Growers who raise potted plants in greenhouses spend much of the day walking small batches between benches, potting table and inspection. They need a low, battery-driven mobile robot that carries pots along the aisles by itself. Staff load and unload it by hand. Now and then a crate rides on it instead of the pots.

Floors are smooth concrete, often wet and sometimes slimy, with ramps and small thresholds. Irrigation water and drips from the pots are normal; pressure washing is not. People share the aisles, so the robot must stop for anyone ahead of it, and must do so when the site's private 5G network, which brings its orders, is down. Staff must be able to push it away by hand when it is switched off. Between jobs it parks under the benches.

It is a middle-priced product: cost matters, but downtime matters as much. Processes and suppliers are open.

| Target | Value |
|---|---|
| Yearly volume | 50 |
| Payload | 20 kg |
| Pots per trip | four of 13 cm (foot 100 mm, rim 136 mm, height 110 mm); smaller ones too |
| Speed on the level | at least 0.8 m/s |
| Running time | 8 h at 65 W average |
| Size without plants | at most 900 x 470 x 400 mm high |
| Turning round | within a 1.2 m aisle |
| Empty mass | at most 45 kg, for two people to lift |
| Ramps, thresholds | 1:12, 5 mm |
| Crate pushed against its restraint | 150 N |
| Shoe against the lowest edge of the nose | 150 N |
| Safety functions | performance level d, ISO 13849-1 |

**Design reasoning**

**What the aisle and the ramp ask for**

I plan for 35 kg empty, but size traction and braking for 60 kg loaded, which leaves 5 kg for growth. On a 1:12 ramp 60 kg pulls downhill with 60 x 9.81 / 12 = 49 N. The hard cases are a wet ramp, the foot of that ramp, and a person stepping into the aisle.

**Two wheels amidships, four castors**

With the driven wheels near the middle, the body turns on the spot. The front corners are furthest from the turning centre, and sweep a circle of 0.98 m. Driven wheels at the rear, 70 mm from the end, would sweep 1.53 m and fail in a 1.2 m aisle.

Castors at one end only would save a pair, but the pots sit 111 mm behind the axle and a crate can shift the load, so I support both ends. Rigid driven wheels would then hang at the foot of a ramp: the castors stand 290 mm behind and 240 mm ahead of the axle, and bridge a dip of 290 x 240 / 530 / 12 = 11 mm. So each driven wheel gets a sprung arm that lets it drop 17.6 mm and rise 8 mm.

**How hard the springs may press**

The spring is compressed from 146 to 82 mm at 1.65 N/mm, so it gives 106 N. It acts 195 mm from the pivot and the wheel 150 mm, which makes 137 N; the weight of arm, motor and wheel brings this to about 163 N per wheel. Together that is 326 N of an empty weight of 343 N. Stiffer springs would lift the empty vehicle off its castors. The payload therefore goes to the castors, each rated at 40 kg.

The pivot lies ahead of the wheel and only 45 mm above the floor. Each newton of braking then takes 45 / 150 = 0.3 N off the wheel. At a friction of 0.3 the wheels still brake with 90 N together, or 1.5 m/s² at 60 kg.

**Drives that fit side by side**

Motor, brake and two encoders are 113 mm long. Two straight units need 226 mm even without gears, and there are 192 mm between the arms. I use right-angle gear motors lying lengthwise.

- Speed: 150 rpm on a 125 mm wheel is 0.98 m/s.
- Climbing: 49 N plus about 12 N of rolling drag, over two wheels of 62.5 mm radius, needs 1.9 N m each. The unit is rated at 5 N m.
- Braking downhill: 60 x 1.5 + 49 = 139 N needs 4.3 N m each. The peak is 10 N m.
- Holding: the 0.5 N m brake gives 10 N m through the 20:1 gear, against 1.5 N m.

The wheel shaft has its own two 6002 bearings in the arm, so the gearbox carries no wheel load. With half of 60 kg on one wheel, 294 N acts 25.5 mm outside the outer bearing; over a 17 mm span that bearing sees 294 x 42.5 / 17 = 735 N. A sideways skid at a friction of 0.5 adds 147 x 62.5 / 17 = 540 N; together that is under half of its static rating of about 2.8 kN. Arms and pivot blocks are milled 6061, shafts and pins turned stainless steel.

**A wet floor below, a dry floor above**

The wheels need open wells, so the drive bay will be wet. Sealing every device separately would cost more than one roof. An aluminium tray 110 mm above the floor covers drives and front castors, and carries drivers, computer, router and interface board. A raised wheel reaches 133 mm, so a printed nylon housing closes the tray over each one and sleeves the spring. The rear castors run in printed boxes. The battery stands 20 mm above the base plate.

**Frame, covers and deck**

The base is a 4 mm aluminium plate. Three bent beams of galvanised steel cross it, and bent aluminium side frames join them. Covers are 1.5 mm aluminium, powder-coated. At 50 a year moulds for large covers would not pay, so flat sheet is cut and bent. Ends with curved corners get a separate flat cap, welded on.

The deck is a frame of 30 mm profile, 400 x 555 mm. Two 2 mm lift-out plates lie in it; 200 N spread across the larger one's 339 mm span gives about 34 MPa, even without its end skirts. A vacuum-formed ABS tray catches drips. The pots stand on its floor, steadied up to a height of 38 mm by an acrylic lid with four collared 112 mm holes. With the tray out, a crate stands on the two cross rails, with two printed stops ahead of it.

**Seeing people, and stopping for them**

A safety laser scanner hangs in the nose and looks through a slot 33 mm high, about 70 mm above the floor. Below the slot runs a stainless guard, held by a cross bar on the base plate's tongue. Scanner, stop button and both safety encoders go to a safety controller that works without the network.

From full speed the vehicle stops in 0.98² / (2 x 1.5) = 0.32 m. Down a slimy ramp it skids further, 1.2 m at the ramp's foot by estimate, so the field at full speed is 1.5 m long. On ramps I limit speed to 0.5 m/s and the field to 0.55 m. The short field also keeps the ramp itself out of view: a beam at 70 mm meets a 1:12 slope only after 840 mm.

Backing and turning are held to 0.3 m/s, with lamps and sounder on. A hold-to-run button frees the brakes for pushing, even with the main switch off, as long as the battery holds some charge. With it flat the brakes stay shut: this is open until they get a hand lever, and the force to push has to be measured.

**Bought parts and leads**

Gear motors, wheels, castors, battery, scanner, controllers, computer and router are bought. The battery holds 25.6 x 25 = 640 Wh.

Leads run in lanes: stop circuit on the left, data mainly on the right, driver supplies in their own. The motors' leads are fixed at the motor, and rise in a slack bow through slit grommets. Most plug in above the tray; the safety encoders' leads run on to the safety controller. Antenna and camera leads run inside the post.

**Building it, and getting back in**

The front and rear beams drop onto studs in the base plate; tray, middle beam, side frames, harness and covers follow, then the top plate and deck rails. Each drive is a unit on its own plate. It rises through its well, is located by two dowels and is held by six screws from below. The springs follow through a hatch opening of 296 x 455 mm, and two long screws draw each cap down.

For service, the tray lifts out, the front cross rail comes off, both deck plates lift out, and fourteen screws free the hatch. That is slow for a blown fuse, and downtime counts, so the fuses must move behind a sealed lid in the rear panel.

**Check against the brief**

The changes called for above and below are not yet in the model that follows; the tail bumper, slower backing and turning, the brakes' hand lever, and the arms' travel and springs hold up its release.

- Volume: suited to 50 a year; no piece needs a costly tool.
- Payload 20 kg: deck plate met, at 34 MPa against about 160 MPa at yield; the whole vehicle is to be tested.
- Four 13 cm pots: met, with 136 mm rims at least 176 mm apart between centres. Small pots stand loose in the 112 mm holes, but braking down a ramp tips a 60 mm foot only if the weight lies 30 / 0.236 = 127 mm up, and that pot is 71 mm high.
- Speed: met on the level, 0.98 m/s against 0.8 m/s.
- Running time: 640 / 65 = 9.8 h, or 9.4 h with the last 5 % held back. Met when new if the 65 W holds; to be tested. A pack aged below 520 / 608 = 86 % must be replaced.
- Size: met, 812 x 425 x 360 mm over screw heads, socket flap and dome, within 900 x 470 x 400 mm. Without plants it parks under any bench with 400 mm clear.
- Turning: met, 0.98 m of 1.2 m.
- Mass: to be weighed. The plan is 35 kg, but a sum of the pieces comes nearer 39 kg; both are under 45 kg. At 39 kg only 1 kg is left for growth. The castors share only 17 N at 35 kg and 57 N at 39 kg, so the springs must be checked on the scales.
- Ramps: torque and grip suffice at the foot, with 1.9 of 5 N m, and 2 x 0.3 x 132 = 79 N against 61 N. At the crest the wheels would need to rise 11 mm and have 8 mm, so the vehicle rocks there: missed for smooth travel. The arms need 11 mm, from shorter spring seats and higher wheel housings, with the drivers' rear screws and the cable tie above the left wheel moved clear. Softer springs have to be worked out too, or the empty vehicle still leaves its castors there; this may cost grip, so the skid at the ramp's foot and the scanner's fields must be worked out again with them.
- Thresholds: to be tested. With full payload the rear castors need about 100 N of push for 5 mm, which a slimy floor may not give. So the computer takes thresholds with a run, backing off first if stopped against one: at 0.3 m/s, 60 kg carry 2.7 J, and this lift takes 0.7 J.
- Crate, 150 N: to be tested. With sloping ribs on the stops, a square crate more than 60 mm high would meet the antenna dome, 591 mm from the vehicle's rear, 9 mm before its lower edge reached them. So the ribs stand upright, at 628 - 41 = 587 mm, and stop such a crate 591 - 587 = 4 mm short of the dome. The stops themselves hold, at about 15 MPa in the foot against some 45 MPa for printed PA12; a 150 N test must show that they give less than those 4 mm.
- Shoe, 150 N: 150 x 412 / 8 = 7,725 N mm on 64 mm³ is about 120 MPa in the middle of the guard, if its corners are held rigid. They give a little, so this is to be tested.
- Performance level d: missed when backing or turning, for want of a stop for people behind and beside the tail. The safety encoders are rated d and the safety controller e; scanner, drivers and the whole are to be validated. No scanner looks straight back, hence the slow backing. People walk behind it too, so a pressure-sensitive bumper round the tail must stop it; backing and turning must be slowed until they end within the bumper's yield. Both have to be worked out, within 900 mm of length.
- Water: to be tested, once the network socket has a sealing flap and the main switch a boot.
- Cost: not costed; all parts must be priced before release, and the buyer must be asked for a limit.

design.py (build123d, millimetres) builds the pieces and their assembly, and ends with product, the parts list, where each made piece names the folder of its shop programs. Its other words: bodies: what moves as one, the first standing still; joins: how the copies of a body hold; joints: a tree, each at 0 in the pose drawn; stops: copies that meet at the end of a range; couples: gears, screws, belts and cables; rolls: how it runs on the floor; springs: their two ends; cables: drawn only; order: each copy with the way it comes from, and how far; show: about six seconds of the product at work; along: threaded on before the wire is fixed; carries: the load of its use; yearly: how many are made in a year; spec: the ratings, loads, sizes and flows of such a product; drives: what moves each axis; tools: tool points with their payload; unit: two parts of one bought reducer or screw; tolerances: datums, sizes and fits that matter, by piece. Part 1 of 4:

FILE: design.py
"""Greenhouse plant carrier: two sprung drive wheels, four castors, a pot tray on a deck of aluminium profile.

x runs across the body, y from the rear face to the front, z up from the floor.
The covers, the guard and most of the frame share that origin; the other pieces have their own.
"""

import functools
import math

from build123d import *


# ---------------------------------------------------------------- body
LENGTH, HALF_WIDTH = 810, 210
BASE_Z, BASE_T = 27, 4
FLOOR = BASE_Z + BASE_T
COVER_TOP, SKIN_T, CAP_T = 178, 1.5, 4
CAP_Z = COVER_TOP - CAP_T
EDGE_R = 2 * SKIN_T  # top edge of all covers
CORNER_R, RETURN_R = 15, 4.5
RECESS_X, RECESS_Y = 100, 21
REAR_SEAM, FRONT_SEAM, SEAM = 104, 743, 0.6
STRIP_T, STRIP_TOP = 1.5, 46
STRIP_SCREWS = [(148 + 130 * n, (FLOOR + STRIP_TOP) / 2) for n in range(4)]
COVER_X = HALF_WIDTH - STRIP_T
RIM_X, RIM_REAR, RIM_FRONT = 172, 56, 778  # inner edge of the covers' top rim
SLOT_TOP, SLANT_FOOT, SLANT_KNEE, KNEE_R = 86, 552, 612, 40
GUARD_T, GUARD_Z, GUARD_TOP, GUARD_TIP, GUARD_KNEE = 4, 29, 53, 567, 590
BAR_Y, BAR_W, BAR_H, BAR_SCREW_X, BAR_THREAD = 735, 10, 20, 50, 9
LUG_T, LUG_X, LUG_Y, LUG_SCREW_Y = 5, (191, 201.5), (520, 596), (527, 543)  # hold the guard's tips
NOSE_LIP, NOSE_LIP_X = 15, 188  # stiffens the front cover's lower edge
GASKET_T, SHIM_T, TOP_T = 1.5, 1, 3  # the foam is squeezed down to the shims
SHIMS = {6: (14, 8), 4: (12, 6)}  # DIN 988, by the screw that they lie round
TOP_Z = COVER_TOP + SHIM_T
DECK_Z = TOP_Z + TOP_T
TOP_X, TOP_REAR, TOP_FRONT = 196, 33, 798
TOP_SCREWS = [(182, 752), (182, 786)]
NOSE_SCREWS = [(60, 789)]  # keep the gasket's front run squeezed
OPENING_X, OPENING_Y, HATCH_LAP = 148, (80, 535), 18  # service hatch under the deck
HATCH_X, HATCH_Y, HATCH_T = OPENING_X + HATCH_LAP, (OPENING_Y[0] - HATCH_LAP, OPENING_Y[1] + HATCH_LAP), 3
HATCH_FOAM, HATCH_STANDOFF, HATCH_THREAD = 10, 10, 6  # on its blind standoffs the hatch squeezes the foam by 30 %
HATCH_Z, HATCH_SPANS = TOP_Z + HATCH_STANDOFF, (3, 4)  # spans between its screws, across and along
HATCH_SCREWS = [((2 * OPENING_X + HATCH_LAP) * (a / HATCH_SPANS[0] - 0.5), sum(OPENING_Y) / 2 + (OPENING_Y[1] - OPENING_Y[0] + HATCH_LAP) * (b / HATCH_SPANS[1] - 0.5))
                for a in range(HATCH_SPANS[0] + 1) for b in range(HATCH_SPANS[1] + 1) if a in (0, HATCH_SPANS[0]) or b in (0, HATCH_SPANS[1])]

# rear panel: D-size flanged sockets and a 22 x 28.5 snap-in switch
SWITCH_AT, DATA_AT, CHARGE_AT = (-34, 134), (46, 134), (-34, 78)
SWITCH_CUT = (22, 28.5)
SOCKET_HOLE, SOCKET_FLANGE, SOCKET_T, SOCKET_DEPTH, SOCKET_SCREW = 24, (26, 31), 2.5, 27, (9.5, 12)
FLAP_T, FLAP_ANGLE = 1.5, 18
PANEL_FOOT, PANEL_SCREWS = 40, [(60, 32)]
CORNER_TAB, CORNER_FOOT, CORNER_SCREWS = (108, 184), 19, [(118, 12), (172, 12)]

# corner lamps, on the diagonal of each rear corner
LAMP_Z, LAMP_PITCH, LAMPS, LAMP_SLOT = 130, 20, 4, (10, 6)
LAMP_STEPS = [LAMP_PITCH * (n - (LAMPS - 1) / 2) for n in range(LAMPS)]
BOARD_T, STANDOFF = 1.6, 8
LAMP_BOARD_W, LAMP_BOARD_SPAN, LAMP_BOARD_HOLES, LAMP_PLUG_Z = 20, (-54, 40), [(0, -20), (0, 20)], -46
LAMP_TAB_Y, LAMP_TAB_L, LAMP_TAB_H = 29.5, 27, 60

# ---------------------------------------------------------------- frame
SHEET, RELIEF = 2, 3
FRAME_X = COVER_X - SKIN_T
FRAME_TOP = COVER_TOP - SKIN_T
FRAME_REAR, FRAME_FRONT, FRAME_RIM_X, FRAME_TIE_X = 36, 794, 150, 162
FRAME_RIMS = [(FRAME_REAR, 102, CAP_Z), (108, 580, FRAME_TOP), (586, FRAME_FRONT, CAP_Z)]
FRAME_FEET, FRAME_FOOT_X = [(165, 255), (430, 515)], 183
FRAME_FOOT_SCREWS = [(193, y) for start, end in FRAME_FEET for y in (start + 15, end - 15)]
FRAME_WINDOWS = [(130, 270, 62, 150), (310, 410, 50, 100), (440, 535, 56, 100), (310, 550, 122, 158), (652, 760, 108, 150)]
BASE_FRONT, HORN_X, HORN_Y, TONGUE_X, TONGUE_Y = 549, 195, 556, 70, 745
CASTOR_X, REAR_CASTOR_Y, FRONT_CASTOR_Y, CASTOR_WELL = 140, 70, 600, 102
CASTOR_H, CASTOR_D, CASTOR_TRAIL, CASTOR_PITCH, CASTOR_PLATE, CASTOR_PLATE_T = 70, 50, 23, 48, 60, 2
CASTOR_HOLES = [(CASTOR_X + a * CASTOR_PITCH / 2, b * CASTOR_PITCH / 2) for a in (-1, 1) for b in (-1, 1)]
SHELF_Z = CASTOR_H + SHEET
BOX_WALL, BOX_FLANGE_D, BOX_FOAM, BOX_GAP = 2, 110, 3, 2  # wheel boxes over the rear castors; their foam is squeezed down to the gap
BEAM_X, BEAM_SCREW_X, FRONT_SCREW_X = 190, (60, 160), (12, 160)
BEAM_TOE, BEAM_SCREW, BEAM_RISER, BEAM_RIM, BEAM_TIE, BEAM_WALL = -77, -70, -56, -12, 2, 42  # from the castors, outward
BEAM_TOP, FRONT_WALL = CAP_Z - SHEET, FRONT_CASTOR_Y + BEAM_WALL
NOTCH_X, NOTCH_Z, TRIM = 40, 164, (74, 5, 8)  # way for the leads of the post, and the trim on its edge
MID_TOE, MID_SCREW, MID_WEB, MID_RIM, MID_LIP, MID_TIES = 263, 271, 288, 340, 12, (302, 322)
BAY_X = FRAME_X - SHEET - 0.5  # middle beam, electronics tray and the front beam's wall reach from side to side
MID_TOP = FRAME_TOP - SHEET
# The harness runs in lanes, held by ties on stand-off bases: one along each side, two more on the left, and across the tray and the nose.
GROMMET_HOLE, TIE_BASE, TIE_REACH, TIE_R, SMALL_TIE_R = 25, (19, 19, 4), 24.5, 7.5, 5.5
LANE_X, INNER_LANE_X, DRIVER_LANE_X, DRIVER_LANE_Y, ENCODER_LANE_Y, LAMP_LANE_Y, NOSE_Z = 180, -148, -70, 318, 458.5, 546, 132
MID_UNDER, NOSE_Y = MID_TOP - SHEET, FRONT_WALL + TIE_REACH
LANE_Z, INNER_LANE_Z = MID_TOP - TIE_REACH, MID_UNDER - TIE_REACH
MID_GROMMETS = [(-LANE_X, LANE_Z), (INNER_LANE_X, INNER_LANE_Z), (DRIVER_LANE_X, INNER_LANE_Z), (LANE_X, LANE_Z)]
FRONT_GROMMETS = [(-LANE_X, NOSE_Z), (LANE_X, NOSE_Z)]
REAR_TIE_Y, TIE_Y, NOSE_TIE_X = (150, 240), (365, 450, 560), (-145, -95, -30, 25, 85, 145)
INNER_TIE_Y, DRIVER_TIE_X, ENCODER_TIE_X, LAMP_TIE_X = 326, (-30, 15), -112, (10, 110)
# where each lead lies in the bundle of its side: inboard, up
IN_LANE = {"scanner": (-2, -4), "board": (4.5, -3), "stop": (-5, 1.5), "release": (-1, 1.5), "router": (4, 1), "reset": (2, 5), "left lamps": (-2.5, 5),
           "network": (2, 2), "battery": (1.5, -2.5), "standby": (-3, -2), "right lamps": (-2.5, 2), "scanner data": (1.5, -2.5)}
NOSE_LEADS = {-1: {"scanner": 6, "stop": 4, "release": 3, "reset": 3, "board": 3}, 1: {"standby": 3, "scanner data": 5}}  # diameters, by side
PILLAR_W, PILLAR_THREAD, TONGUE_PILLAR, TONGUE_PILLAR_L = 10, 12, (62, 626), CASTOR_H - FLOOR

# ---------------------------------------------------------------- drive
# Its own frame: origin on the axle at the arm's inner face, X to the pivot, Z outward.
AXLE_Y, TRACK, WHEEL_D, WHEEL_W, TREAD_T = 360, 300, 125, 30, 6
AXLE_Z, HUB_D = WHEEL_D / 2, WHEEL_D - 2 * TREAD_T
TREAD_GROOVE, TREAD_RIB, TREAD_BLOCKS = (2.5, 2.5), 9, 24  # width and depth of the grooves, which drain the water beside a plain middle rib
# The pivot lies far ahead and low, so that each newton of braking takes only 0.3 N off the wheel.
ARM_X, ARM_T, ARM_L, ARM_DROP, ARM_HEAD = 96, 36, 150, 17.5, 26
DROOP, BUMP = 6.7, 3.1  # degrees: the wheel drops 17.6 and rises 8; the foot of a 1:12 ramp takes 11
EYE_R, EYE_STEP, EYE_Z, BUSH_D, BUSH_FLANGE = 13, 116, 13, 14, 1
TAIL_L, TAIL_UNDER, TAIL_THREAD, SPRING_ARM = 60, 3, 12, 45
PILOT_D, PILOT_L, PILOT_PLAY, GEAR_CIRCLE = 40, 3, 0.3, 52  # face of a 60 mm gearbox
GEAR_SCREWS = [(GEAR_CIRCLE / 2 * math.cos(math.radians(a)), GEAR_CIRCLE / 2 * math.sin(math.radians(a))) for a in (45, 135, 225, 315)]
GEAR_CBORE, GEAR_CBORE_DEPTH = 9.5, 5.5
LEAD_IN, HUB_LEAD, PIN_LEAD = 0.5, 0.8, 0.8
SHAFT_D, BEARING_D, BEARING_W, BEARING_Z, SHOULDER_D = 15, 32, 9, (7, 24), 28  # 6002-2RS bearings
BEARING_END = BEARING_Z[1] + BEARING_W
SHAFT_SEAT = SHAFT_D + 0.01  # k6; the outer rings slide in an H7 bore
SPACER_L, SPACER_BORE = BEARING_Z[1] - BEARING_Z[0] - BEARING_W, SHAFT_D + 0.2
BORE_GROOVE, BORE_GROOVE_W, BORE_CLIP_T, END_FLOAT = 33.7, 1.3, 1.2, 0.2  # DIN 472
SHAFT_GROOVE, PIN_GROOVE, GROOVE_W, CLIP_T = 14.3, 11.5, 1.1, 1  # DIN 471
WHEEL_Z = (TRACK - WHEEL_W) / 2 - ARM_X
HUB_L, HUB_RECESS, HUB_HOLE, HUB_CIRCLE, HUB_HOLES = 22, 44, 24, 78, 6
STUB_D, STUB_Z, COLLAR_D, SLIP = 14, (-28, 4), 19, 0.02
SHAFT_END, SHAFT_THREAD, WASHER_T = WHEEL_Z + HUB_L - 0.5, 14, 1.5
KEY_W, KEY_L, KEY_SHAFT, KEY_HUB = 5, 16, 3, 2.3  # DIN 6885
KEYWAY_W = KEY_W - 0.03  # P9 in the shaft
KEYS = [(STUB_D, -15), (SHAFT_D, WHEEL_Z + HUB_L / 2)]
PIN_D, PIN_PLAY, PIN_END = 12, 0.04, 2.5
EAR_T, EAR_GAP, EAR_R = 10, ARM_T - EYE_Z + 2 * BUSH_FLANGE + 0.4, 12
BLOCK_Y, BLOCK_T, BLOCK_FILLET, BLOCK_BRIDGE = (-28, 28), 10, 6.5, EYE_R + 2  # from the pin
BLOCK_W, PIN_H = EAR_GAP + 2 * EAR_T, AXLE_Z - ARM_DROP - BASE_Z
PIN_SPAN = BLOCK_W + 0.3
PIN_L = PIN_SPAN + 2 * (GROOVE_W + PIN_END)
BLOCK_HOLES, BLOCK_DOWELS = [(a * 14, 22) for a in (-1, 1)], [(a * 17.5, -22) for a in (-1, 1)]
DOWEL_D, DOWEL_L, DOWEL_SEAT, DOWEL_SLOT = 4, 12, 3.98, (6, 4.2)
PIVOT_X, PIVOT_Y, PIVOT_Z = ARM_X + (EYE_Z + ARM_T) / 2, AXLE_Y + ARM_L, BASE_Z + PIN_H
SPRING_X, SPRING_Y = 110, AXLE_Y - SPRING_ARM
# 1.65 N/mm and 106 N as fitted: with the arm's own weight each wheel bears 163 N, and 132 N at the foot of a ramp.
SPRING_D, SPRING_WIRE, SPRING_COILS, SPRING_FREE = 22, 2.2, 16, 146
SEAT_D, SEAT_T, SEAT_L, SPIGOT_D, SEAT_THREAD, BUFFER_H = 24, 4, 66, 15, 14, 10
SPRING_CAP, DRAW_SCREWS, DRAW_SCREW_L = (58, 26, 3), [(-21, 0), (21, 0)], 50
SPRING_Z = AXLE_Z + ARM_HEAD
SPRING_L = MID_TOP - SEAT_T - SPRING_Z
# The whole drive stands on a plate under the base, and drops out with it through the well.
WELL_X, WELL_Y, WELL_REACH = (25, 92, 149, 196), (326, 540), WHEEL_D / 2 + 2
DRIVE_WELL = [(WELL_X[0], WELL_Y[0]), (WELL_X[1], WELL_Y[0]), (WELL_X[1], AXLE_Y - WELL_REACH), (WELL_X[3], AXLE_Y - WELL_REACH), (WELL_X[3], AXLE_Y + WELL_REACH),
              (WELL_X[2], AXLE_Y + WELL_REACH), (WELL_X[2], WELL_Y[1]), (WELL_X[0], WELL_Y[1])]
PLATE_X, PLATE_Y, PLATE_T = (1, 24, 128, 172), (292, 324, 470, BASE_FRONT), 4
PLATE_SCREWS, PLATE_DOWELS = [(13, 306), (80, 306), *[(x, y) for x in (13, 162) for y in (487, 512)]], [(13, 330), (13, 465)]
PLATE_Z = BASE_Z - PLATE_T
ARCH_AT, ARCH_R, ARCH_X, ARCH_WALL = (AXLE_Y + 1, AXLE_Z + 8), WHEEL_D / 2 + 4, (130, 182), 2  # round the wheel at the top of its travel
ARCH_WINDOW, ARCH_FLANGE, ARCH_SCREWS, SLEEVE_D = 108, (91, 199, 294, 424), [(120, 345), (120, 402), (192, 320), (192, 402)], 32
SCREW_SLEEVE_D, SCREW_SLEEVE_BORE, SCREW_SLEEVE_Z = 14, 10, MID_TOP + SPRING_CAP[2] - DRAW_SCREW_L - 2
MOTOR_Z, MOTOR_D, GEAR_END, MOTOR_END, BRAKE_END, ENCODER_END, SAFETY_END = -32, 56, 64, 126, 151, 165, 177
OUTPUT_SEAL = (35, 25.1, PILOT_L - 5, PILOT_L)  # outside, bore, from, to
RATIO, WHEEL_RPM, RATED_NM, PEAK_NM = 20, 150, 5, 10

# ---------------------------------------------------------------- electrics
# Battery and mounting rail stand side by side, both wholly under the hatch; so do drivers, computer and interface board on the tray.
BATTERY, BATTERY_AT, BATTERY_STANDOFF = (200, 146, 120), (45, 207), 20
BATTERY_Z, PAN_LIP, PAN_FEET = FLOOR + BATTERY_STANDOFF, 14, [(a * 70, b * 40) for a in (-1, 1) for b in (-1, 1)]
CLAMP_W, CLAMP_T, CLAMP_END, CLAMP_SCREW_X, CLAMP_SCREW_Y = 68, 4, 8, 25, (116, 303)
PAD, PAD_Y = (64, 30, 5), 55  # the cover lies on the middle beam, and squeezes them by 30 %
BATTERY_POST_L = MID_TOP - SHELF_Z
DIN_X, DIN_Y, DIN_L, DIN_W, DIN_H, DIN_SCREWS = -104, 205, 112, 35, 7.5, (-40, 40)  # EN 60715
RAIL_STOP_Y, RAIL_STOP_W = 50, 5
# fuses, safety controller, converter: place along the rail, width, height of the terminals, height, rows of terminals
RAIL_UNITS = [(-34, 26, 42, 60, 3), (2, 45, 60, 80, 5), (36, 22.5, 44, 56, 2)]
FUSE, SAFETY, CONVERTER = range(len(RAIL_UNITS))
TERMINAL_X, TERMINAL_PITCH = (-37, -27, 27, 37), 8.8
BATTERY_PLUGS = {"power": (-60, 70, 14), "charge": (0, 70, 10), "signal": (60, 70, 10)}  # x, z, length
COMPUTER, COMPUTER_AT, COMPUTER_SCREWS = (130, 68, 42), (71, 500), [(-70, 0), (70, 0)]
COMPUTER_PORTS = [(26 * n, y) for y in (-24, 24) for n in range(-2, 3)]
ROUTER, ROUTER_AT, ROUTER_SCREWS = (100, 52, 32), (0, 582), [(-56, 0), (56, 0)]
ROUTER_PORTS, ROUTER_AERIALS, PLUG_H = [(-35, -10), (35, -10), (35, 10)], [(-12, 0), (12, 0)], 6
TRAY_Y, TRAY_Z, TRAY_SKIRT, TRAY_HEM = (MID_WEB, FRONT_WALL - SHEET), 110, 88, 96
TRAY_SCREWS, TRAY_GROMMETS = [(100, 96)], [(0, 418), (0, 450)]
# the gear motors' leads: place along the motor, diameter of the gland and of the lead, which of the tray's grommets, and where in it
MOTOR_LEADS = {"power": (105, 14, 6, 0, (4.5, 0)), "brake": (138, 8, 3, 1, (2, -6)), "encoder": (158, 10, 4, 1, (7, 0)), "safety": (171, 10, 4, 1, (2.5, 6))}
# The thin leads' glands are short and the power lead's is angled, so that all four leads pass the edge of the drive's well.
GLAND_REACH = {"power": 36, "brake": 26, "encoder": 23, "safety": 23}  # from the motor's axis
ELBOW_REACH, ELBOW_D, ELBOW_L = 32, 7.5, 9
DRIVER, DRIVER_AT, DRIVER_SCREWS, DRIVER_PLUG_Y = (60, 100, 30), (58, 402), [(0, -56), (0, 56)], (0, 41)
IMU, IMU_AT, IMU_SCREWS, FLANGE_T = (24, 40, 14), (0, AXLE_Y), [(-18, 0), (18, 0)], 3
BOARD, BOARD_AT = (110, 70), (-88, 500)
BOARD_HOLES = [(a * (BOARD[0] / 2 - 5), b * (BOARD[1] / 2 - 5)) for a in (-1, 1) for b in (-1, 1)]
BOARD_Z = TRAY_Z - SHEET + STANDOFF
BOARD_PLUGS = {"supply": (-46, 0), "bus": (46, 0), "left brake": (-20, -27), "right brake": (20, -27), "left lamps": (-20, 27), "right lamps": (20, 27),
               "release": (3, -29), "sounder": (44, 15)}
SOUNDER_AT, SOUNDER_D, SOUNDER_L, SOUNDER_RIM = (-120, 148), 22, 26, (28, 4)  # in the front bulkhead, so that it is heard through the scanner's slot
SCANNER_Y, SCANNER_SPACER, SCANNER_BODY, SCANNER_HEAD = 756, 20, (80, 80, 60), (60, 34)
SCANNER_HOLES = [(a * 30, b * 18) for a in (-1, 1) for b in (-1, 1)]
SCANNER_PLUG = (22, 52, 35)
SCANNER_Z = BEAM_TOP - SHEET - SCANNER_SPACER
EARTH_AT, EARTH_W, EARTH_T = (0, 570), 20, 2
BRIDGE_X, BRIDGE_W, BRIDGE_H, BRIDGE_TIES = 174, 60, 18, (-16, 12)

# ---------------------------------------------------------------- deck and tray
PROFILE, SLOT_W, SLOT_LIP, SLOT_INSIDE, SLOT_DEPTH = 30, 8.2, 2.2, 16.5, 9  # 30 x 30 profile, slot 8
UPPER_CORE, LOWER_CORE, CORE_THREAD, RAIL_CBORE, CROSS_RAIL_SINK = 6.8, 5, 14, 11, 12
DECK_X, DECK_REAR, DECK_FRONT, RAIL_CAP_T = 200, 30, 585, 2
DECK_Y, DECK_TOP = (DECK_REAR + DECK_FRONT) / 2, DECK_Z + PROFILE
RAIL_X, RAIL_L = DECK_X - PROFILE / 2, DECK_FRONT - DECK_REAR - 2 * RAIL_CAP_T
END_RAIL_Y, END_RAIL_L = (DECK_REAR + PROFILE / 2, DECK_FRONT - PROFILE / 2), 2 * (DECK_X - PROFILE) - 0.6
CROSS_RAIL_Y = (END_RAIL_Y[0], 453)
RAIL_SCREW_Y, END_RAIL_SCREW_X = (92, 200, 400, 530), 60
DECK_PLATE_X, DECK_PLATE_Y = DECK_X - PROFILE - 0.7, (DECK_REAR + PROFILE + 0.7, CROSS_RAIL_Y[1] - PROFILE / 2 - 1)
FRONT_DECK_Y = (DECK_PLATE_Y[1] + SEAM, DECK_FRONT - PROFILE - 0.7)  # the seam lies under the tray's lip
DECK_BRIDGE, FINGER_HOLE, FINGER_X = 16, 25, 130
DRAIN_X, DRAIN_W, DRAIN_H = 155, 12, 4  # under the front rail
TUB, TUB_R, TUB_H, TUB_WALL, TUB_FLOOR, TUB_DRAFT, TUB_LIP = (390, 372), 14, 43, 2.2, 2, 3, 7
TUB_Y = sum(CROSS_RAIL_Y) / 2
TUB_KEY = (6, 80, 3)  # lies in the side rail's slot
LID, LID_T, POT_HOLE, POT_PITCH = (386, 368), 3, 112, (190, 176)
COLLAR_WALL, COLLAR_L = 4, 35
POT_PLACES = [(a * POT_PITCH[0] / 2, b * POT_PITCH[1] / 2) for a in (-1, 1) for b in (-1, 1)]
TUB_Z = DECK_TOP + 0.1  # the floor forms up to this much thicker
POT_Z = TUB_Z + TUB_FLOOR
LARGE_POT, SMALL_POT, POT_WALL = (100, 126, 110), (60, 73, 71), 1.2  # foot, mouth, height

# ---------------------------------------------------------------- load stops and post
STOP_X, STOP_Y, STOP_T, STOP_FOOT, STOP_FOOT_T = 162, 628, 7, (68, -28, 34), 6
STOP_STEPS = [(14, 0), (14, 56), (19, 64), (19, 85), (25, 94), (25, 117)]
STOP_RIB_T, STOP_RIB_L = 8, 41  # upright to the top, so that a crate meets the ribs before the antenna dome
STOP_HOLES = [(x, y) for x in (-20, 20) for y in (-18, 24)]
POST_Y, STEM_D, STEM_BORE, STEM_H, STEM_THREAD, STEM_FLAT, STEM_FLAT_Z = 638, 56, 40, 120, 12, 26.5, 52
POST_ANGLES, STEM_CIRCLE, DOME_CIRCLE, POST_HOLE = (30, 150, 270), 48, 76, 20
DOME_D, DOME_TOP_D, DOME_H, DOME_R, DOME_CROWN, DOME_WALL = 94, 85, 58, 11, 3, 2.5
DISC_D, DISC_T, DISC_LEAD, DISC_GROOVE, DISC_GROOVE_W, ANTENNA_STUD = 88, 8, 0.8, 85.1, 2.8, 12
DISC_PILOT, DISC_PILOT_L = STEM_BORE - 0.4, 3  # into the stem
DOME_Z, STUD_L = DECK_Z + STEM_H, DISC_T + DISC_PILOT_L + 2
CAMERA, CAMERA_Y, CAMERA_Z, CAMERA_HOLE = (50, 25, 25), 31, 105, 15  # from the post's foot; the hole passes a USB-C plug
CAMERA_BRACKET_T, CAMERA_BRACKET_W, CAMERA_BRACKET_L, CAMERA_BRACKET_Z = 4, 26, 53, (62, 74)
TRIPOD_D, TRIPOD_PITCH, TRIPOD_DEPTH, TRIPOD_SCREW_L, TRIPOD_AT = 6.35, 1.27, 7.5, 9.5, (0, 45)  # 1/4-20 UNC, ISO 1222
CAMERA_FOOT = CAMERA_Z - CAMERA[2] / 2
BUTTON_Y, BUTTON_HOLE, BUTTON_RISE, BUTTON_TRAVEL = 702, 16.2, 27, 4
STOP_TABS = [(x, y) for y in (-6, 6) for x in (-4.8, 0, 4.8)]  # three NC contacts
PUSH_BUTTONS = {"Reset": (50, BUTTON_Y), "Brake release": (125, BUTTON_Y)}  # beside the stop button
PUSH_TRAVEL, PUSH_DEPTH, PUSH_NUT_Z, PUSH_TAB = 2.5, 26, -2, 7
# Each row of three tabs is a changeover contact: NO, common, NC. The reset button has one row and its lamp's tabs, the brake release two rows
PUSH_ROW = (-4, 0, 4)
PUSH_TABS = {"Reset": [*[(x, 0) for x in PUSH_ROW], (0, -4), (0, 4)], "Brake release": [(x, y) for y in (3, -3) for x in PUSH_ROW]}

# ---------------------------------------------------------------- standard sizes
CLEAR = {3: 3.4, 4: 4.5, 5: 5.5, 6: 6.6}
WIDE = {4: 5, 6: 7.5}  # for screws through several sheets
PITCH = {3: 0.5, 4: 0.7, 5: 0.8, 6: 1, 12: 1.75}
CLINCH = {3: 4.2, 4: 5.4, 5: 6.4, 6: 8.7}  # holes for self-clinching parts
STANDOFF_D = {3: 4.2, 4: 7.1}
SIDES = (-1, 1)
UP, DOWN, FORE, AFT = (0, 0, 1), (0, 0, -1), (0, 1, 0), (0, -1, 0)
CUT = Mode.SUBTRACT


# ================================================================ sketches and features
def outline(*corners):
    """A closed sketch through corners (u, v), or (u, v, radius) where one is rounded."""
    with BuildSketch() as shape:
        Polygon(*[corner[:2] for corner in corners], align=None)
        for u, v, radius in (corner for corner in corners if len(corner) == 3):
            fillet(shape.vertices().sort_by_distance((u, v, 0))[0], radius)
    return shape.sketch


def symmetric(*half):
    """Corners of the right half, followed by their mirror image."""
    return [*half, *[(-u, *rest) for u, *rest in reversed(half)]]


def window(u0, u1, v0, v1, radius):
    return outline((u0, v0, radius), (u1, v0, radius), (u1, v1, radius), (u0, v1, radius))


def folded(t, *path):
    """Section of a sheet that lies to the left of path. Bends have an inner radius of t, or their third number."""
    points = [Vector(*p[:2]) for p in path]
    lefts = [Vector(a.Y - b.Y, b.X - a.X).normalized() for a, b in zip(points, points[1:])]
    near, far = [], []
    for p, given, before, after in zip(points, path, [lefts[0], *lefts], [*lefts, lefts[-1]]):
        q = p + (before + after) * (t / (1 + before.dot(after)))
        inner, turn = given[2] if len(given) == 3 else t, before.cross(after).Z
        radii = [(), ()] if abs(turn) < 1e-9 else [(inner + t,), (inner,)] if turn > 0 else [(inner,), (inner + t,)]
        near.append((p.X, p.Y, *radii[0]))
        far.append((q.X, q.Y, *radii[1]))
    return outline(*near, *reversed(far))


def across(axis, at):
    """The sketch plane square to an axis: (y, z) on x, (x, z) on y, (x, y) on z."""
    return {"x": Plane.YZ.offset(at), "y": Plane.XZ.offset(-at), "z": Plane.XY.offset(at)}[axis]


def prism(axis, sketch, start, end, mode=Mode.ADD):
    """Extrudes a sketch along an axis."""
    way = {"x": (1, 0, 0), "y": FORE, "z": UP}[axis]
    extrude(across(axis, min(start, end)) * sketch, amount=abs(end - start), dir=way, mode=mode)


def rounds(axis, d, places, start, end, mode=Mode.ADD):
    """Round bosses along an axis."""
    with BuildSketch() as circles:
        with Locations(*places):
            Circle(d / 2)
    prism(axis, circles.sketch, start, end, mode)


def holes(axis, d, places, start, end):
    rounds(axis, d, places, start, end, CUT)


def rod(d, start, end, mode=Mode.ADD):
    rounds("z", d, [(0, 0)], start, end, mode)


def block(x0, x1, y0, y1, z0, z1, mode=Mode.ADD):
    prism("z", outline((x0, y0), (x1, y0), (x1, y1), (x0, y1)), z0, z1, mode)


def turned(*profile, mode=Mode.ADD):
    """Revolves corners (radius, z) about Z."""
    revolve(Plane.XZ * outline(*profile), Axis.Z, mode=mode)


def both(places):
    """Places on the left side, then the same on the right."""
    return [(side * x, y) for side in SIDES for x, y in places]


def moved(places, by):
    return [(x + by[0], y + by[1]) for x, y in places]


def circle_of(d, angles):
    return [(d / 2 * math.cos(math.radians(a)), d / 2 * math.sin(math.radians(a))) for a in angles]


def mirrored(part, plane=Plane.YZ):
    with BuildPart() as left:
        add(part)
        mirror(about=plane, mode=Mode.REPLACE)
    return left.part


# ================================================================ hole patterns that several pieces share
BEAM_FEET = both([(x, REAR_CASTOR_Y - BEAM_SCREW) for x in BEAM_SCREW_X] + [(x, FRONT_CASTOR_Y + BEAM_SCREW) for x in FRONT_SCREW_X])
MID_FEET = both([(x, MID_SCREW) for x in BEAM_SCREW_X])
BEAM_TIES = [(FRAME_TIE_X, REAR_CASTOR_Y - BEAM_TIE), (FRAME_TIE_X, FRONT_CASTOR_Y + BEAM_TIE)]
MID_BEAM_TIES = [(FRAME_TIE_X, y) for y in MID_TIES]
SCANNER_TIES = [(FRAME_TIE_X, SCANNER_Y + y) for y in BRIDGE_TIES]
BLOCK_FEET, DOWELS = moved(BLOCK_HOLES, (PIVOT_X, PIVOT_Y)), moved(BLOCK_DOWELS, (PIVOT_X, PIVOT_Y))
SPRINGS = both([(SPRING_X, SPRING_Y)])
SPRING_CAP_SCREWS = both(moved(DRAW_SCREWS, (SPRING_X, SPRING_Y)))
BATTERY_POSTS, CLAMP_NUTS = (moved(both([(CLAMP_SCREW_X, y)]), (BATTERY_AT[0], 0)) for y in CLAMP_SCREW_Y)
BATTERY_FEET, TONGUE_PILLARS, REAR_CASTORS = moved(PAN_FEET, BATTERY_AT), both([TONGUE_PILLAR]), both([(CASTOR_X, REAR_CASTOR_Y)])
BAR_FEET, LUG_SCREWS = both([(BAR_SCREW_X, BAR_Y)]), [(sum(LUG_X) / 2, y) for y in LUG_SCREW_Y]
DIN_FEET = [(DIN_X, DIN_Y + y) for y in DIN_SCREWS]
DEVICE_FEET = both(moved(DRIVER_SCREWS, DRIVER_AT)) + moved(IMU_SCREWS, IMU_AT) + moved(COMPUTER_SCREWS, COMPUTER_AT) + moved(ROUTER_SCREWS, ROUTER_AT)
RAIL_SCREWS = [(RAIL_X, y) for y in RAIL_SCREW_Y]
REAR_RAIL_SCREWS, FRONT_RAIL_SCREWS = (both([(END_RAIL_SCREW_X, y)]) for y in END_RAIL_Y)
STOP_FEET = moved(STOP_HOLES, (STOP_X, STOP_Y))
OUTER_STOP_FEET = [(x, y) for x, y in STOP_FEET if x > RIM_X]
SHIM_PLACES = {6: both(RAIL_SCREWS) + REAR_RAIL_SCREWS, 4: both(TOP_SCREWS + NOSE_SCREWS)}
STEM_HOLES, DOME_HOLES = circle_of(STEM_CIRCLE, POST_ANGLES), circle_of(DOME_CIRCLE, POST_ANGLES)
DATA_SCREWS = [(-SOCKET_SCREW[0], SOCKET_SCREW[1]), (SOCKET_SCREW[0], -SOCKET_SCREW[1])]
CHARGE_SCREWS = [(-x, y) for x, y in DATA_SCREWS]
CORNER = Vector(HALF_WIDTH - CORNER_R, CORNER_R, LAMP_Z)
DIAGONAL = Vector(1, -1, 0).normalized()
LAMP_TAB = (Vector(FRAME_X, LAMP_TAB_Y, LAMP_Z) - CORNER).dot(DIAGONAL)  # the tab's outer face, from the corner's axis


def lamp_plane(side, out):
    """Square to a rear corner's diagonal, out from the corner's axis; its y is up."""
    at = CORNER + DIAGONAL * out
    return Plane((side * at.X, at.Y, at.Z), x_dir=(1, side, 0), z_dir=(side, -1, 0))


def side_outline(rear, front, top):
    """Side of the body, with the slant and the slot for the scanner."""
    return outline((rear, FLOOR), (SLANT_FOOT, FLOOR), (SLANT_KNEE, SLOT_TOP, KNEE_R), (front, SLOT_TOP), (front, top), (rear, top))


# ================================================================ frame
def dowel_seats(hole, slot, start, end):
    """A hole for one dowel, and a slot that points to it for the other."""
    with BuildSketch() as shape:
        with Locations(hole):
            Circle(DOWEL_SLOT[1] / 2)
        with Locations(slot):
            SlotOverall(*DOWEL_SLOT, rotation=math.degrees(math.atan2(slot[1] - hole[1], slot[0] - hole[0])))
    prism("z", shape.sketch, start, end, CUT)


def make_base_plate():
    edge = symmetric((RECESS_X, RECESS_Y, 2), (RECESS_X, 0, RETURN_R), (HALF_WIDTH, 0, CORNER_R), (HALF_WIDTH, HORN_Y, 2), (HORN_X, HORN_Y, 2),
                     (HORN_X, BASE_FRONT, 2), (TONGUE_X, BASE_FRONT, 15), (TONGUE_X, TONGUE_Y, 8))
    with BuildPart() as plate:
        prism("z", outline(*edge), BASE_Z, FLOOR)
        for side in SIDES:
            prism("z", outline(*[(side * x, y, 5) for x, y in DRIVE_WELL]), BASE_Z, FLOOR, CUT)
            dowel_seats(*[(side * x, y) for x, y in PLATE_DOWELS], BASE_Z, FLOOR)
        holes("z", CASTOR_WELL, REAR_CASTORS, BASE_Z, FLOOR)
        holes("z", CLINCH[5], both(PLATE_SCREWS), BASE_Z, FLOOR)
        holes("z", 5, BEAM_FEET + MID_FEET, BASE_Z, FLOOR)  # self-clinching studs, which set the three beams
        holes("z", CLEAR[5], TONGUE_PILLARS + BAR_FEET + both(FRAME_FOOT_SCREWS), BASE_Z, FLOOR)
        holes("z", CLEAR[4], both(PANEL_SCREWS + CORNER_SCREWS + LUG_SCREWS) + BATTERY_FEET, BASE_Z, FLOOR)
        holes("z", CLINCH[4], [*DIN_FEET, EARTH_AT], BASE_Z, FLOOR)
    return plate.part


@functools.cache
def make_right_side_frame():
    web, root = (FRAME_X - SHEET, FRAME_X), CAP_Z - 3 * SHEET
    with BuildPart() as frame:
        prism("x", side_outline(FRAME_REAR, FRAME_FRONT, root), *web)
        for start, end, top in FRAME_RIMS:  # lower at both ends, under the covers' caps
            prism("y", folded(SHEET, (FRAME_X, root - SHEET), (FRAME_X, top), (FRAME_RIM_X, top)), start, end)
        for start, end in FRAME_FEET:
            block(*web, start - RELIEF, end + RELIEF, FLOOR, FLOOR + 3 * SHEET, CUT)
            prism("y", folded(SHEET, (FRAME_FOOT_X, FLOOR), (FRAME_X, FLOOR), (FRAME_X, FLOOR + 4 * SHEET)), start, end)
        run = LAMP_TAB_L * math.cos(math.radians(45))
        prism("z", folded(SHEET, (FRAME_X - run, LAMP_TAB_Y - run), (FRAME_X, LAMP_TAB_Y), (FRAME_X, FRAME_REAR + SHEET)), LAMP_Z - LAMP_TAB_H / 2, LAMP_Z + LAMP_TAB_H / 2)
        with BuildSketch(lamp_plane(1, LAMP_TAB)):
            with Locations(*LAMP_BOARD_HOLES):
                Circle(CLINCH[3] / 2)
        extrude(amount=-SHEET, mode=CUT)
        for opening in FRAME_WINDOWS:
            prism("x", window(*opening, 12), *web, CUT)
        holes("x", CLINCH[4], STRIP_SCREWS, *web)
        holes("z", CLINCH[5], FRAME_FOOT_SCREWS, FLOOR, FLOOR + SHEET)
        for d, places in ((CLINCH[6], RAIL_SCREWS), (CLINCH[4], TOP_SCREWS), (CLEAR[5], BEAM_TIES), (CLEAR[4], MID_BEAM_TIES + SCANNER_TIES)):
            holes("z", d, places, root, FRAME_TOP)
    return frame.part


def make_left_side_frame():
    return mirrored(make_right_side_frame())


def castor_beam(screw_x):
    """Stepped cross beam: a foot on the base, a shelf over two castors, a wall and a rim under the side frames. Origin on the floor between the castors."""
    prism("x", folded(SHEET, (BEAM_TOE, FLOOR), (BEAM_RISER, FLOOR), (BEAM_RISER, CASTOR_H), (BEAM_WALL, CASTOR_H), (BEAM_WALL, BEAM_TOP), (BEAM_RIM, BEAM_TOP)), -BEAM_X, BEAM_X)
    holes("z", CLEAR[5], both([(x, BEAM_SCREW) for x in screw_x]), FLOOR, FLOOR + SHEET)
    holes("z", CLINCH[6], both(CASTOR_HOLES), CASTOR_H, SHELF_Z)
    holes("z", CLINCH[5], both([(FRAME_TIE_X, BEAM_TIE)]), BEAM_TOP - SHEET, BEAM_TOP)


def make_rear_beam():
    with BuildPart() as beam:
        castor_beam(BEAM_SCREW_X)
        prism("z", window(-85, 85, BEAM_RIM - 8, BEAM_WALL + 10, 6), CASTOR_H, BEAM_TOP, CUT)  # room for the sockets and their leads
        holes("z", CLEAR[5], [(-x, REAR_CASTOR_Y - y) for x, y in BATTERY_POSTS], CASTOR_H, SHELF_Z)
    return beam.part


def make_castor_box():
    """Closes a rear castor's well from the base to the beam's shelf, under which its roof is bonded with elastic sealant, all round the castor's plate."""
    r, foot, plate = CASTOR_WELL / 2, FLOOR + BOX_GAP, CASTOR_PLATE / 2 + 0.5
    with BuildPart() as box:
        turned((r, foot), (BOX_FLANGE_D / 2, foot), (BOX_FLANGE_D / 2, foot + BOX_WALL), (r + BOX_WALL, foot + BOX_WALL), (r + BOX_WALL, CASTOR_H, 2 * BOX_WALL), (0, CASTOR_H),
               (0, CASTOR_H - BOX_WALL), (r, CASTOR_H - BOX_WALL, BOX_WALL))
        prism("z", window(-plate, plate, -plate, plate, 5), foot, CASTOR_H, CUT)
    return box.part


def make_castor_box_gasket():
    """Closed-cell foam, stuck under the box; drawn at its free thickness."""
    return ring(BOX_FLANGE_D, CASTOR_WELL, 0, BOX_FOAM)


def make_front_beam():
    """Above the electronics tray its wall is the dry bay's front bulkhead; the bay breathes over its rim, right under the top plate."""
    wall = (BEAM_WALL - SHEET, BEAM_WALL)
    with BuildPart() as beam:
        castor_beam(FRONT_SCREW_X)
        prism("y", window(-BAY_X, BAY_X, TRAY_SKIRT, BEAM_TOP - 3 * SHEET, 2), *wall)
        prism("y", window(-NOTCH_X, NOTCH_X, NOTCH_Z, BEAM_TOP + 10, 2), BEAM_RIM, BEAM_WALL, CUT)
        holes("y", GROMMET_HOLE, FRONT_GROMMETS, *wall)
        holes("y", SOUNDER_D + 0.3, [SOUNDER_AT], *wall)
        holes("y", WIDE[4], both(TRAY_SCREWS), *wall)
        for side in SIDES:  # way out for the drives
            prism("y", window(side * (WELL_X[0] - 1), side * WELL_X[2], BASE_Z - 4, FLOOR + 8, 2), BEAM_TOE, BEAM_RISER, CUT)
        pillars = moved(TONGUE_PILLARS, (0, -FRONT_CASTOR_Y))
        holes("z", CLEAR[5], pillars, CASTOR_H, SHELF_Z)
        holes("z", 11, pillars, BEAM_TOP - SHEET, BEAM_TOP)  # way for the driver
    return beam.part


def pillar(length):
    """Square bar, tapped M5 at both ends."""
    with BuildPart() as bar:
        block(-PILLAR_W / 2, PILLAR_W / 2, -PILLAR_W / 2, PILLAR_W / 2, 0, length)
        tapped(5, 0, PILLAR_THREAD)
        tapped(5, length, -PILLAR_THREAD)
    return bar.part


def make_tongue_pillar():
    """Hangs the base plate's tongue, and with it the guard, from the front beam."""
    return pillar(TONGUE_PILLAR_L)


def make_middle_beam():
    """Parts the battery bay from the wheels; the springs drop in through its lipped rim."""
    with BuildPart() as beam:
        prism("x", folded(SHEET, (MID_TOE, FLOOR), (MID_WEB, FLOOR), (MID_WEB, MID_UNDER), (MID_RIM - SHEET, MID_UNDER), (MID_RIM - SHEET, MID_TOP - MID_LIP)), -BAY_X, BAY_X)
        for side in SIDES:  # clear of the bend of the side frames' rims
            block(side * (BAY_X - 3), side * BAY_X, MID_TOE, MID_RIM, MID_TOP - MID_LIP - 2, MID_TOP, CUT)
        holes("z", CLEAR[5], MID_FEET, FLOOR, FLOOR + SHEET)
        holes("z", CLINCH[4], both(MID_BEAM_TIES), MID_UNDER, MID_TOP)
        holes("z", SEAT_D + 0.4, SPRINGS, MID_UNDER, MID_TOP)
        holes("z", CLINCH[5], SPRING_CAP_SCREWS + CLAMP_NUTS, MID_UNDER, MID_TOP)
        holes("y", GROMMET_HOLE, MID_GROMMETS, MID_WEB - SHEET, MID_WEB)
        holes("y", WIDE[4], both(TRAY_SCREWS), MID_WEB - SHEET, MID_WEB)
    return beam.part


def make_electronics_tray():
    """Roofs the wet drive bay and the front castors, from the middle beam to the front beam's wall; the electrics stand dry on top of it."""
    under, (rear, front), corner = TRAY_Z - SHEET, TRAY_Y, 2.5 * SHEET
    with BuildPart() as tray:
        prism("x", folded(SHEET, (front, TRAY_SKIRT), (front, TRAY_Z), (rear, TRAY_Z), (rear, TRAY_SKIRT)), corner - BAY_X, BAY_X - corner)
        prism("y", folded(SHEET, *symmetric((BAY_X, TRAY_HEM), (BAY_X, TRAY_Z))), rear + corner, front - corner)
        holes("y", CLINCH[4], both(TRAY_SCREWS), rear, front)
        for side in SIDES:
            prism("z", window(side * ARCH_X[0], side * ARCH_X[1], ARCH_AT[0] - ARCH_WINDOW / 2, ARCH_AT[0] + ARCH_WINDOW / 2, 2), under, TRAY_Z, CUT)
        holes("z", SLEEVE_D + 0.6, SPRINGS, under, TRAY_Z)
        holes("z", CLINCH[4], DEVICE_FEET + both(ARCH_SCREWS), under, TRAY_Z)
        holes("z", CLINCH[3], moved(BOARD_HOLES, BOARD_AT), under, TRAY_Z)
        holes("z", GROMMET_HOLE, TRAY_GROMMETS, under, TRAY_Z)
    return tray.part


@functools.cache
def make_right_wheel_housing():
    """Closes the tray over the wheel, and sleeves the spring and both its draw screws up to the middle beam."""
    inner, outer, screws = ARCH_X[0] - ARCH_WALL, ARCH_X[1] + ARCH_WALL, moved(DRAW_SCREWS, SPRINGS[1])
    with BuildPart() as housing:
        rounds("x", 2 * (ARCH_R + ARCH_WALL), [ARCH_AT], inner, outer)
        block(inner, outer, *TRAY_Y, 0, TRAY_Z, CUT)
        prism("z", window(*ARCH_FLANGE, 5), TRAY_Z, TRAY_Z + FLANGE_T)
        rounds("z", SLEEVE_D, SPRINGS[1:], TRAY_Z - SHEET, MID_UNDER - 0.5)
        rounds("z", SCREW_SLEEVE_D, screws, SCREW_SLEEVE_Z - ARCH_WALL, MID_UNDER - 0.5)
        holes("z", SCREW_SLEEVE_BORE, screws, SCREW_SLEEVE_Z, MID_UNDER)
        holes("x", 2 * ARCH_R, [ARCH_AT], *ARCH_X)
        holes("z", SLEEVE_D - 2 * ARCH_WALL, SPRINGS[1:], TRAY_Z - SHEET, MID_UNDER)
        holes("z", WIDE[4], ARCH_SCREWS, TRAY_Z, TRAY_Z + FLANGE_T)
    return housing.part


def make_left_wheel_housing():
    return mirrored(make_right_wheel_housing())


def make_battery_shelf():
    """A pan on four standoffs, with a lip on each side; origin on its underside, under the middle of the battery."""
    x, y = (size / 2 + 0.5 + 2 * SHEET for size in BATTERY[:2])
    with BuildPart() as shelf:
        prism("y", folded(SHEET, *symmetric((-x, PAN_LIP + SHEET), (-x, 0))), 3 * SHEET - y, y - 3 * SHEET)
        prism("x", folded(SHEET, *symmetric((-y, PAN_LIP + SHEET), (-y, 0))), 3 * SHEET - x, x - 3 * SHEET)
        holes("z", STANDOFF_D[4], PAN_FEET, 0, SHEET)
    return shelf.part


def make_battery_post():
    return pillar(BATTERY_POST_L)


def make_battery_cover():
    """Screwed down onto the posts and the middle beam, it squeezes both pads."""
    with BuildPart() as cover:
        prism("z", window(-CLAMP_W / 2, CLAMP_W / 2, CLAMP_SCREW_Y[0] - CLAMP_END, CLAMP_SCREW_Y[1] + CLAMP_END, 5), 0, CLAMP_T)
        holes("z", CLEAR[5], both([(CLAMP_SCREW_X, y) for y in CLAMP_SCREW_Y]), 0, CLAMP_T)
    return cover.part


def make_battery_pad():
    with BuildPart() as pad:
        prism("z", window(-PAD[0] / 2, PAD[0] / 2, -PAD[1] / 2, PAD[1] / 2, 5), 0, PAD[2])
    return pad.part


def make_scanner_bracket():
    """Channel under the side frames; origin on its top face, over the scanner."""
    with BuildPart() as bracket:
        prism("x", folded(SHEET, *symmetric((BRIDGE_W / 2, -BRIDGE_H), (BRIDGE_W / 2, 0))), -BRIDGE_X, BRIDGE_X)
        holes("z", CLEAR[5], SCANNER_HOLES, -SHEET, 0)
        holes("z", CLINCH[4], both([(FRAME_TIE_X, y) for y in BRIDGE_TIES]), -SHEET, 0)
    return bracket.part


# ================================================================ drive
def arm_eye(side):
    """The drive's Y is up on the right side and down on the left."""
    return ARM_L, -side * ARM_DROP

def arm_outline(side):
    head, slope = ARM_HEAD, math.atan2(ARM_DROP, ARM_L)

    def flank(x, way):
        return x, way * EYE_R / math.cos(slope) - x * math.tan(slope)

    corners = [flank(ARM_L + EYE_R * math.sin(slope), 1), (*flank(2 * head, 1), 20), (head, head, 10), (-TAIL_L, head, 3), (-TAIL_L, -TAIL_UNDER, 3), (-head, -TAIL_UNDER, 6.5),
               (-head, -head, 7), (head, -head, 10), (*flank(1.5 * head, -1), 20), flank(ARM_L - EYE_R * math.sin(slope), -1)]
    with BuildSketch() as shape:
        add(outline(*[(u, side * v, *radius) for u, v, *radius in corners[::side]]))
        with Locations(arm_eye(side)):
            Circle(EYE_R)
    return shape.sketch


def bore(d, start, end, at=(0, 0), lead=LEAD_IN):
    """A bore along Z with a lead-in at its start."""
    way = math.copysign(lead, end - start)
    revolve(Pos(*at) * (Plane.XZ * outline((0, start), (d / 2 + lead, start), (d / 2, start + way), (d / 2, end), (0, end))), Axis((*at, 0), UP), mode=CUT)


@functools.cache
def make_right_swing_arm():
    groove, buffers = BEARING_Z[0] - END_FLOAT, [(-SPRING_ARM, SPRING_X - ARM_X)]
    with BuildPart() as arm:
        prism("z", arm_outline(1), 0, ARM_T)
        block(EYE_STEP, ARM_L + EYE_R, -2 * ARM_HEAD, ARM_HEAD, 0, EYE_Z, CUT)  # room for the block's inner ear
        bore(PILOT_D, 0, PILOT_L + PILOT_PLAY)
        bore(BEARING_D, PILOT_L + PILOT_PLAY, BEARING_END)
        rod(SHOULDER_D, 0, ARM_T, CUT)
        rod(BORE_GROOVE, groove - BORE_GROOVE_W, groove, CUT)
        bore(BUSH_D, EYE_Z, ARM_T, arm_eye(1))
        bore(BUSH_D, ARM_T, EYE_Z, arm_eye(1))
        holes("z", CLEAR[5], GEAR_SCREWS, 0, ARM_T)
        holes("z", GEAR_CBORE, GEAR_SCREWS, ARM_T - GEAR_CBORE_DEPTH, ARM_T)
        holes("y", 4 - PITCH[4], buffers, -TAIL_UNDER, ARM_HEAD)
        holes("y", 4, buffers, -TAIL_UNDER, TAIL_THREAD - TAIL_UNDER)  # M4 for both buffers
        holes("y", 4, buffers, ARM_HEAD - TAIL_THREAD, ARM_HEAD)
    return arm.part


def make_left_swing_arm():
    return mirrored(make_right_swing_arm(), Plane.XZ)


def block_outline():
    (rear, front), ear = BLOCK_Y, symmetric((EAR_R, BLOCK_T, BLOCK_FILLET), (EAR_R, PIN_H + EAR_R, 8))
    return outline((rear, 0), (front, 0), (front, BLOCK_T), *ear, (rear, BLOCK_T))


def block_gap():
    """Plan of the room between the ears, behind the bridge that joins them."""
    return outline(*symmetric((EAR_GAP / 2, BLOCK_Y[0] - 8), (EAR_GAP / 2, BLOCK_BRIDGE, BLOCK_FILLET)))


def make_pivot_block():
    """Clevis for the swing arm; origin under the pin, which lies along X."""
    with BuildPart() as clevis:
        prism("x", block_outline(), -BLOCK_W / 2, BLOCK_W / 2)
        block(-EAR_GAP / 2, EAR_GAP / 2, *BLOCK_Y, BLOCK_T, PIN_H + EAR_R, CUT)
        prism("z", block_gap(), 0, BLOCK_T, CUT)
        holes("x", PIN_D, [(0, PIN_H)], -BLOCK_W, BLOCK_W)
        holes("z", 6, BLOCK_HOLES, 0, BLOCK_T)  # M6
        holes("z", DOWEL_SEAT, BLOCK_DOWELS, 0, BLOCK_T)
    return clevis.part


def drive_plate_blank():
    """As it leaves the laser, without the reamed holes."""
    (inner, spine, finger, outer), (rear, finger_end, seat, front) = PLATE_X, PLATE_Y
    with BuildPart() as plate:
        prism("z", outline((inner, rear, 3), (finger, rear, 5), (finger, finger_end, 5), (spine, finger_end, 5), (spine, seat, 5), (outer, seat, 5), (outer, front, 5), (inner, front, 3)), 0, PLATE_T)
        holes("z", CLEAR[5], PLATE_SCREWS, 0, PLATE_T)
        holes("z", CLEAR[6], BLOCK_FEET, 0, PLATE_T)
        dowel_seats(*DOWELS, 0, PLATE_T)
    return plate.part


def make_drive_plate():
    """Carries the pivot block, and stops the lower buffer on its finger; turned over, it serves the left side."""
    with BuildPart() as plate:
        add(drive_plate_blank())
        holes("z", DOWEL_SEAT, PLATE_DOWELS, 0, PLATE_T)
    return plate.part


def make_pivot_pin():
    r, end = (PIN_D - PIN_PLAY) / 2, PIN_L / 2
    with BuildPart() as pin:
        turned((0, -end), (r - PIN_LEAD, -end), (r, PIN_LEAD - end), (r, end - PIN_LEAD), (r - PIN_LEAD, end), (0, end))
        for side in SIDES:
            turned((PIN_GROOVE / 2, side * PIN_SPAN / 2), (PIN_D, side * PIN_SPAN / 2), (PIN_D, side * (PIN_SPAN / 2 + GROOVE_W)), (PIN_GROOVE / 2, side * (PIN_SPAN / 2 + GROOVE_W)), mode=CUT)
    return pin.part


def key_plane(d, z):
    """Floor of a keyway; its x runs along the shaft."""
    return Plane((0, d / 2 - KEY_SHAFT, z), x_dir=UP, z_dir=FORE)


def make_wheel_shaft():
    stub, seat, hub, collar = (STUB_D - SLIP) / 2, SHAFT_SEAT / 2, (SHAFT_D - SLIP) / 2, COLLAR_D / 2
    with BuildPart() as shaft:
        turned((0, STUB_Z[0]), (stub - 1, STUB_Z[0]), (stub, STUB_Z[0] + 1), (stub, STUB_Z[1] - 0.5), (seat, STUB_Z[1]), (seat, BEARING_END), (collar, BEARING_END),
               (collar, WHEEL_Z), (hub, WHEEL_Z), (hub, SHAFT_END - 0.5), (hub - 0.5, SHAFT_END), (0, SHAFT_END))
        turned((SHAFT_GROOVE / 2, BEARING_Z[0]), (collar, BEARING_Z[0]), (collar, BEARING_Z[0] - GROOVE_W), (SHAFT_GROOVE / 2, BEARING_Z[0] - GROOVE_W), mode=CUT)
        for key in KEYS:
            with BuildSketch(key_plane(*key)):
                SlotOverall(KEY_L, KEYWAY_W)
            extrude(amount=KEY_W, mode=CUT)
        tapped(6, SHAFT_END, -SHAFT_THREAD)
    return shaft.part


def tapped(d, mouth, depth, at=(0, 0)):
    """A blind thread along Z, on a core hole three pitches deeper."""
    core = d - PITCH[d]
    holes("z", d, [at], mouth, mouth + depth)
    holes("z", core, [at], mouth, mouth + depth + math.copysign(3 * PITCH[d], depth))


def make_bearing_spacer():
    with BuildPart() as spacer:
        rod(COLLAR_D, 0, SPACER_L)
        rod(SPACER_BORE, 0, SPACER_L, CUT)
    return spacer.part


def make_spring():
    with BuildPart() as spring:
        rod(SPRING_D, 0, SPRING_L)
        rod(SPRING_D - 2 * SPRING_WIRE, 0, SPRING_L, CUT)
    return spring.part


def make_spring_seat():
    """Its collar sits in the middle beam's rim and its spigot guides the spring; the tip is the stop for the upper buffer."""
    with BuildPart() as spigot:
        turned((0, 0), (SEAT_D / 2, 0), (SEAT_D / 2, -SEAT_T), (SPIGOT_D / 2, -SEAT_T), (SPIGOT_D / 2, 1 - SEAT_L), (SPIGOT_D / 2 - 1, -SEAT_L), (0, -SEAT_L))
        tapped(6, 0, -SEAT_THREAD)
    return spigot.part


def make_spring_cap():
    """Carries the spring seat; two long screws draw it down onto the middle beam, and so tension the spring."""
    length, width, t = SPRING_CAP
    with BuildPart() as cap:
        prism("z", window(-length / 2, length / 2, -width / 2, width / 2, 5), 0, t)
        rod(CLEAR[6], 0, t, CUT)
        holes("z", CLEAR[5], DRAW_SCREWS, 0, t)
    return cap.part


# ================================================================ covers
@functools.cache
def make_right_side_cover():
    start, end, root = REAR_SEAM + SEAM, FRONT_SEAM - SEAM, CAP_Z - 10
    with BuildPart() as cover:
        prism("x", side_outline(start, end, root), FRAME_X, COVER_X)
        prism("y", folded(SKIN_T, (COVER_X, root), (COVER_X, COVER_TOP), (RIM_X, COVER_TOP)), start, end)
        holes("x", CLEAR[4], STRIP_SCREWS, FRAME_X, COVER_X)
        holes("z", WIDE[6], RAIL_SCREWS[1:], FRAME_TOP, COVER_TOP)
        for x, y in OUTER_STOP_FEET:  # open round the load stop's nuts, so that the cover slides out under the top plate
            prism("z", window(RIM_X - 10, x + 5, y - 5, y + 5, 4), FRAME_TOP, COVER_TOP, CUT)
    return cover.part


def make_left_side_cover():
    return mirrored(make_right_side_cover())


def make_edge_strip():
    start, run = REAR_SEAM + SEAM, (STRIP_TOP - FLOOR) * (SLANT_KNEE - SLANT_FOOT) / (SLOT_TOP - FLOOR)
    with BuildPart() as strip:
        prism("x", outline((start, FLOOR), (SLANT_FOOT, FLOOR), (SLANT_FOOT + run, STRIP_TOP, 1), (start, STRIP_TOP)), -STRIP_T / 2, STRIP_T / 2)
        holes("x", 5.5, STRIP_SCREWS, -STRIP_T, STRIP_T)  # wide, so that the plastic can grow
    return strip.part


@functools.cache
def make_right_corner_wall():
    with BuildPart() as wall:
        prism("z", folded(SKIN_T, (RECESS_X, RECESS_Y + 3), (RECESS_X, 0, RETURN_R - SKIN_T), (HALF_WIDTH, 0, CORNER_R - SKIN_T), (HALF_WIDTH, REAR_SEAM)), FLOOR, CAP_Z)
        block(CORNER_TAB[0] - SKIN_T, CORNER_TAB[1] + SKIN_T, 0, SKIN_T, FLOOR, FLOOR + 2.5 * SKIN_T, CUT)
        prism("x", folded(SKIN_T, (0, FLOOR + 4 * SKIN_T), (0, FLOOR), (CORNER_FOOT, FLOOR)), *CORNER_TAB)
        holes("z", CLINCH[4], CORNER_SCREWS, FLOOR, FLOOR + SKIN_T)
        holes("z", BOX_FLANGE_D + 2, REAR_CASTORS[1:], FLOOR, FLOOR + SKIN_T)  # clear of the castor's box
        for z in LAMP_STEPS:  # cut in the flat, so they narrow toward the inside of the bend
            for out in (CORNER_R, 0.75 * CORNER_R):
                with BuildSketch(lamp_plane(1, out)):
                    with Locations((0, z)):
                        SlotOverall(LAMP_SLOT[0] * out / CORNER_R, LAMP_SLOT[1])
            loft(mode=CUT)
    return wall.part


def make_left_corner_wall():
    return mirrored(make_right_corner_wall())
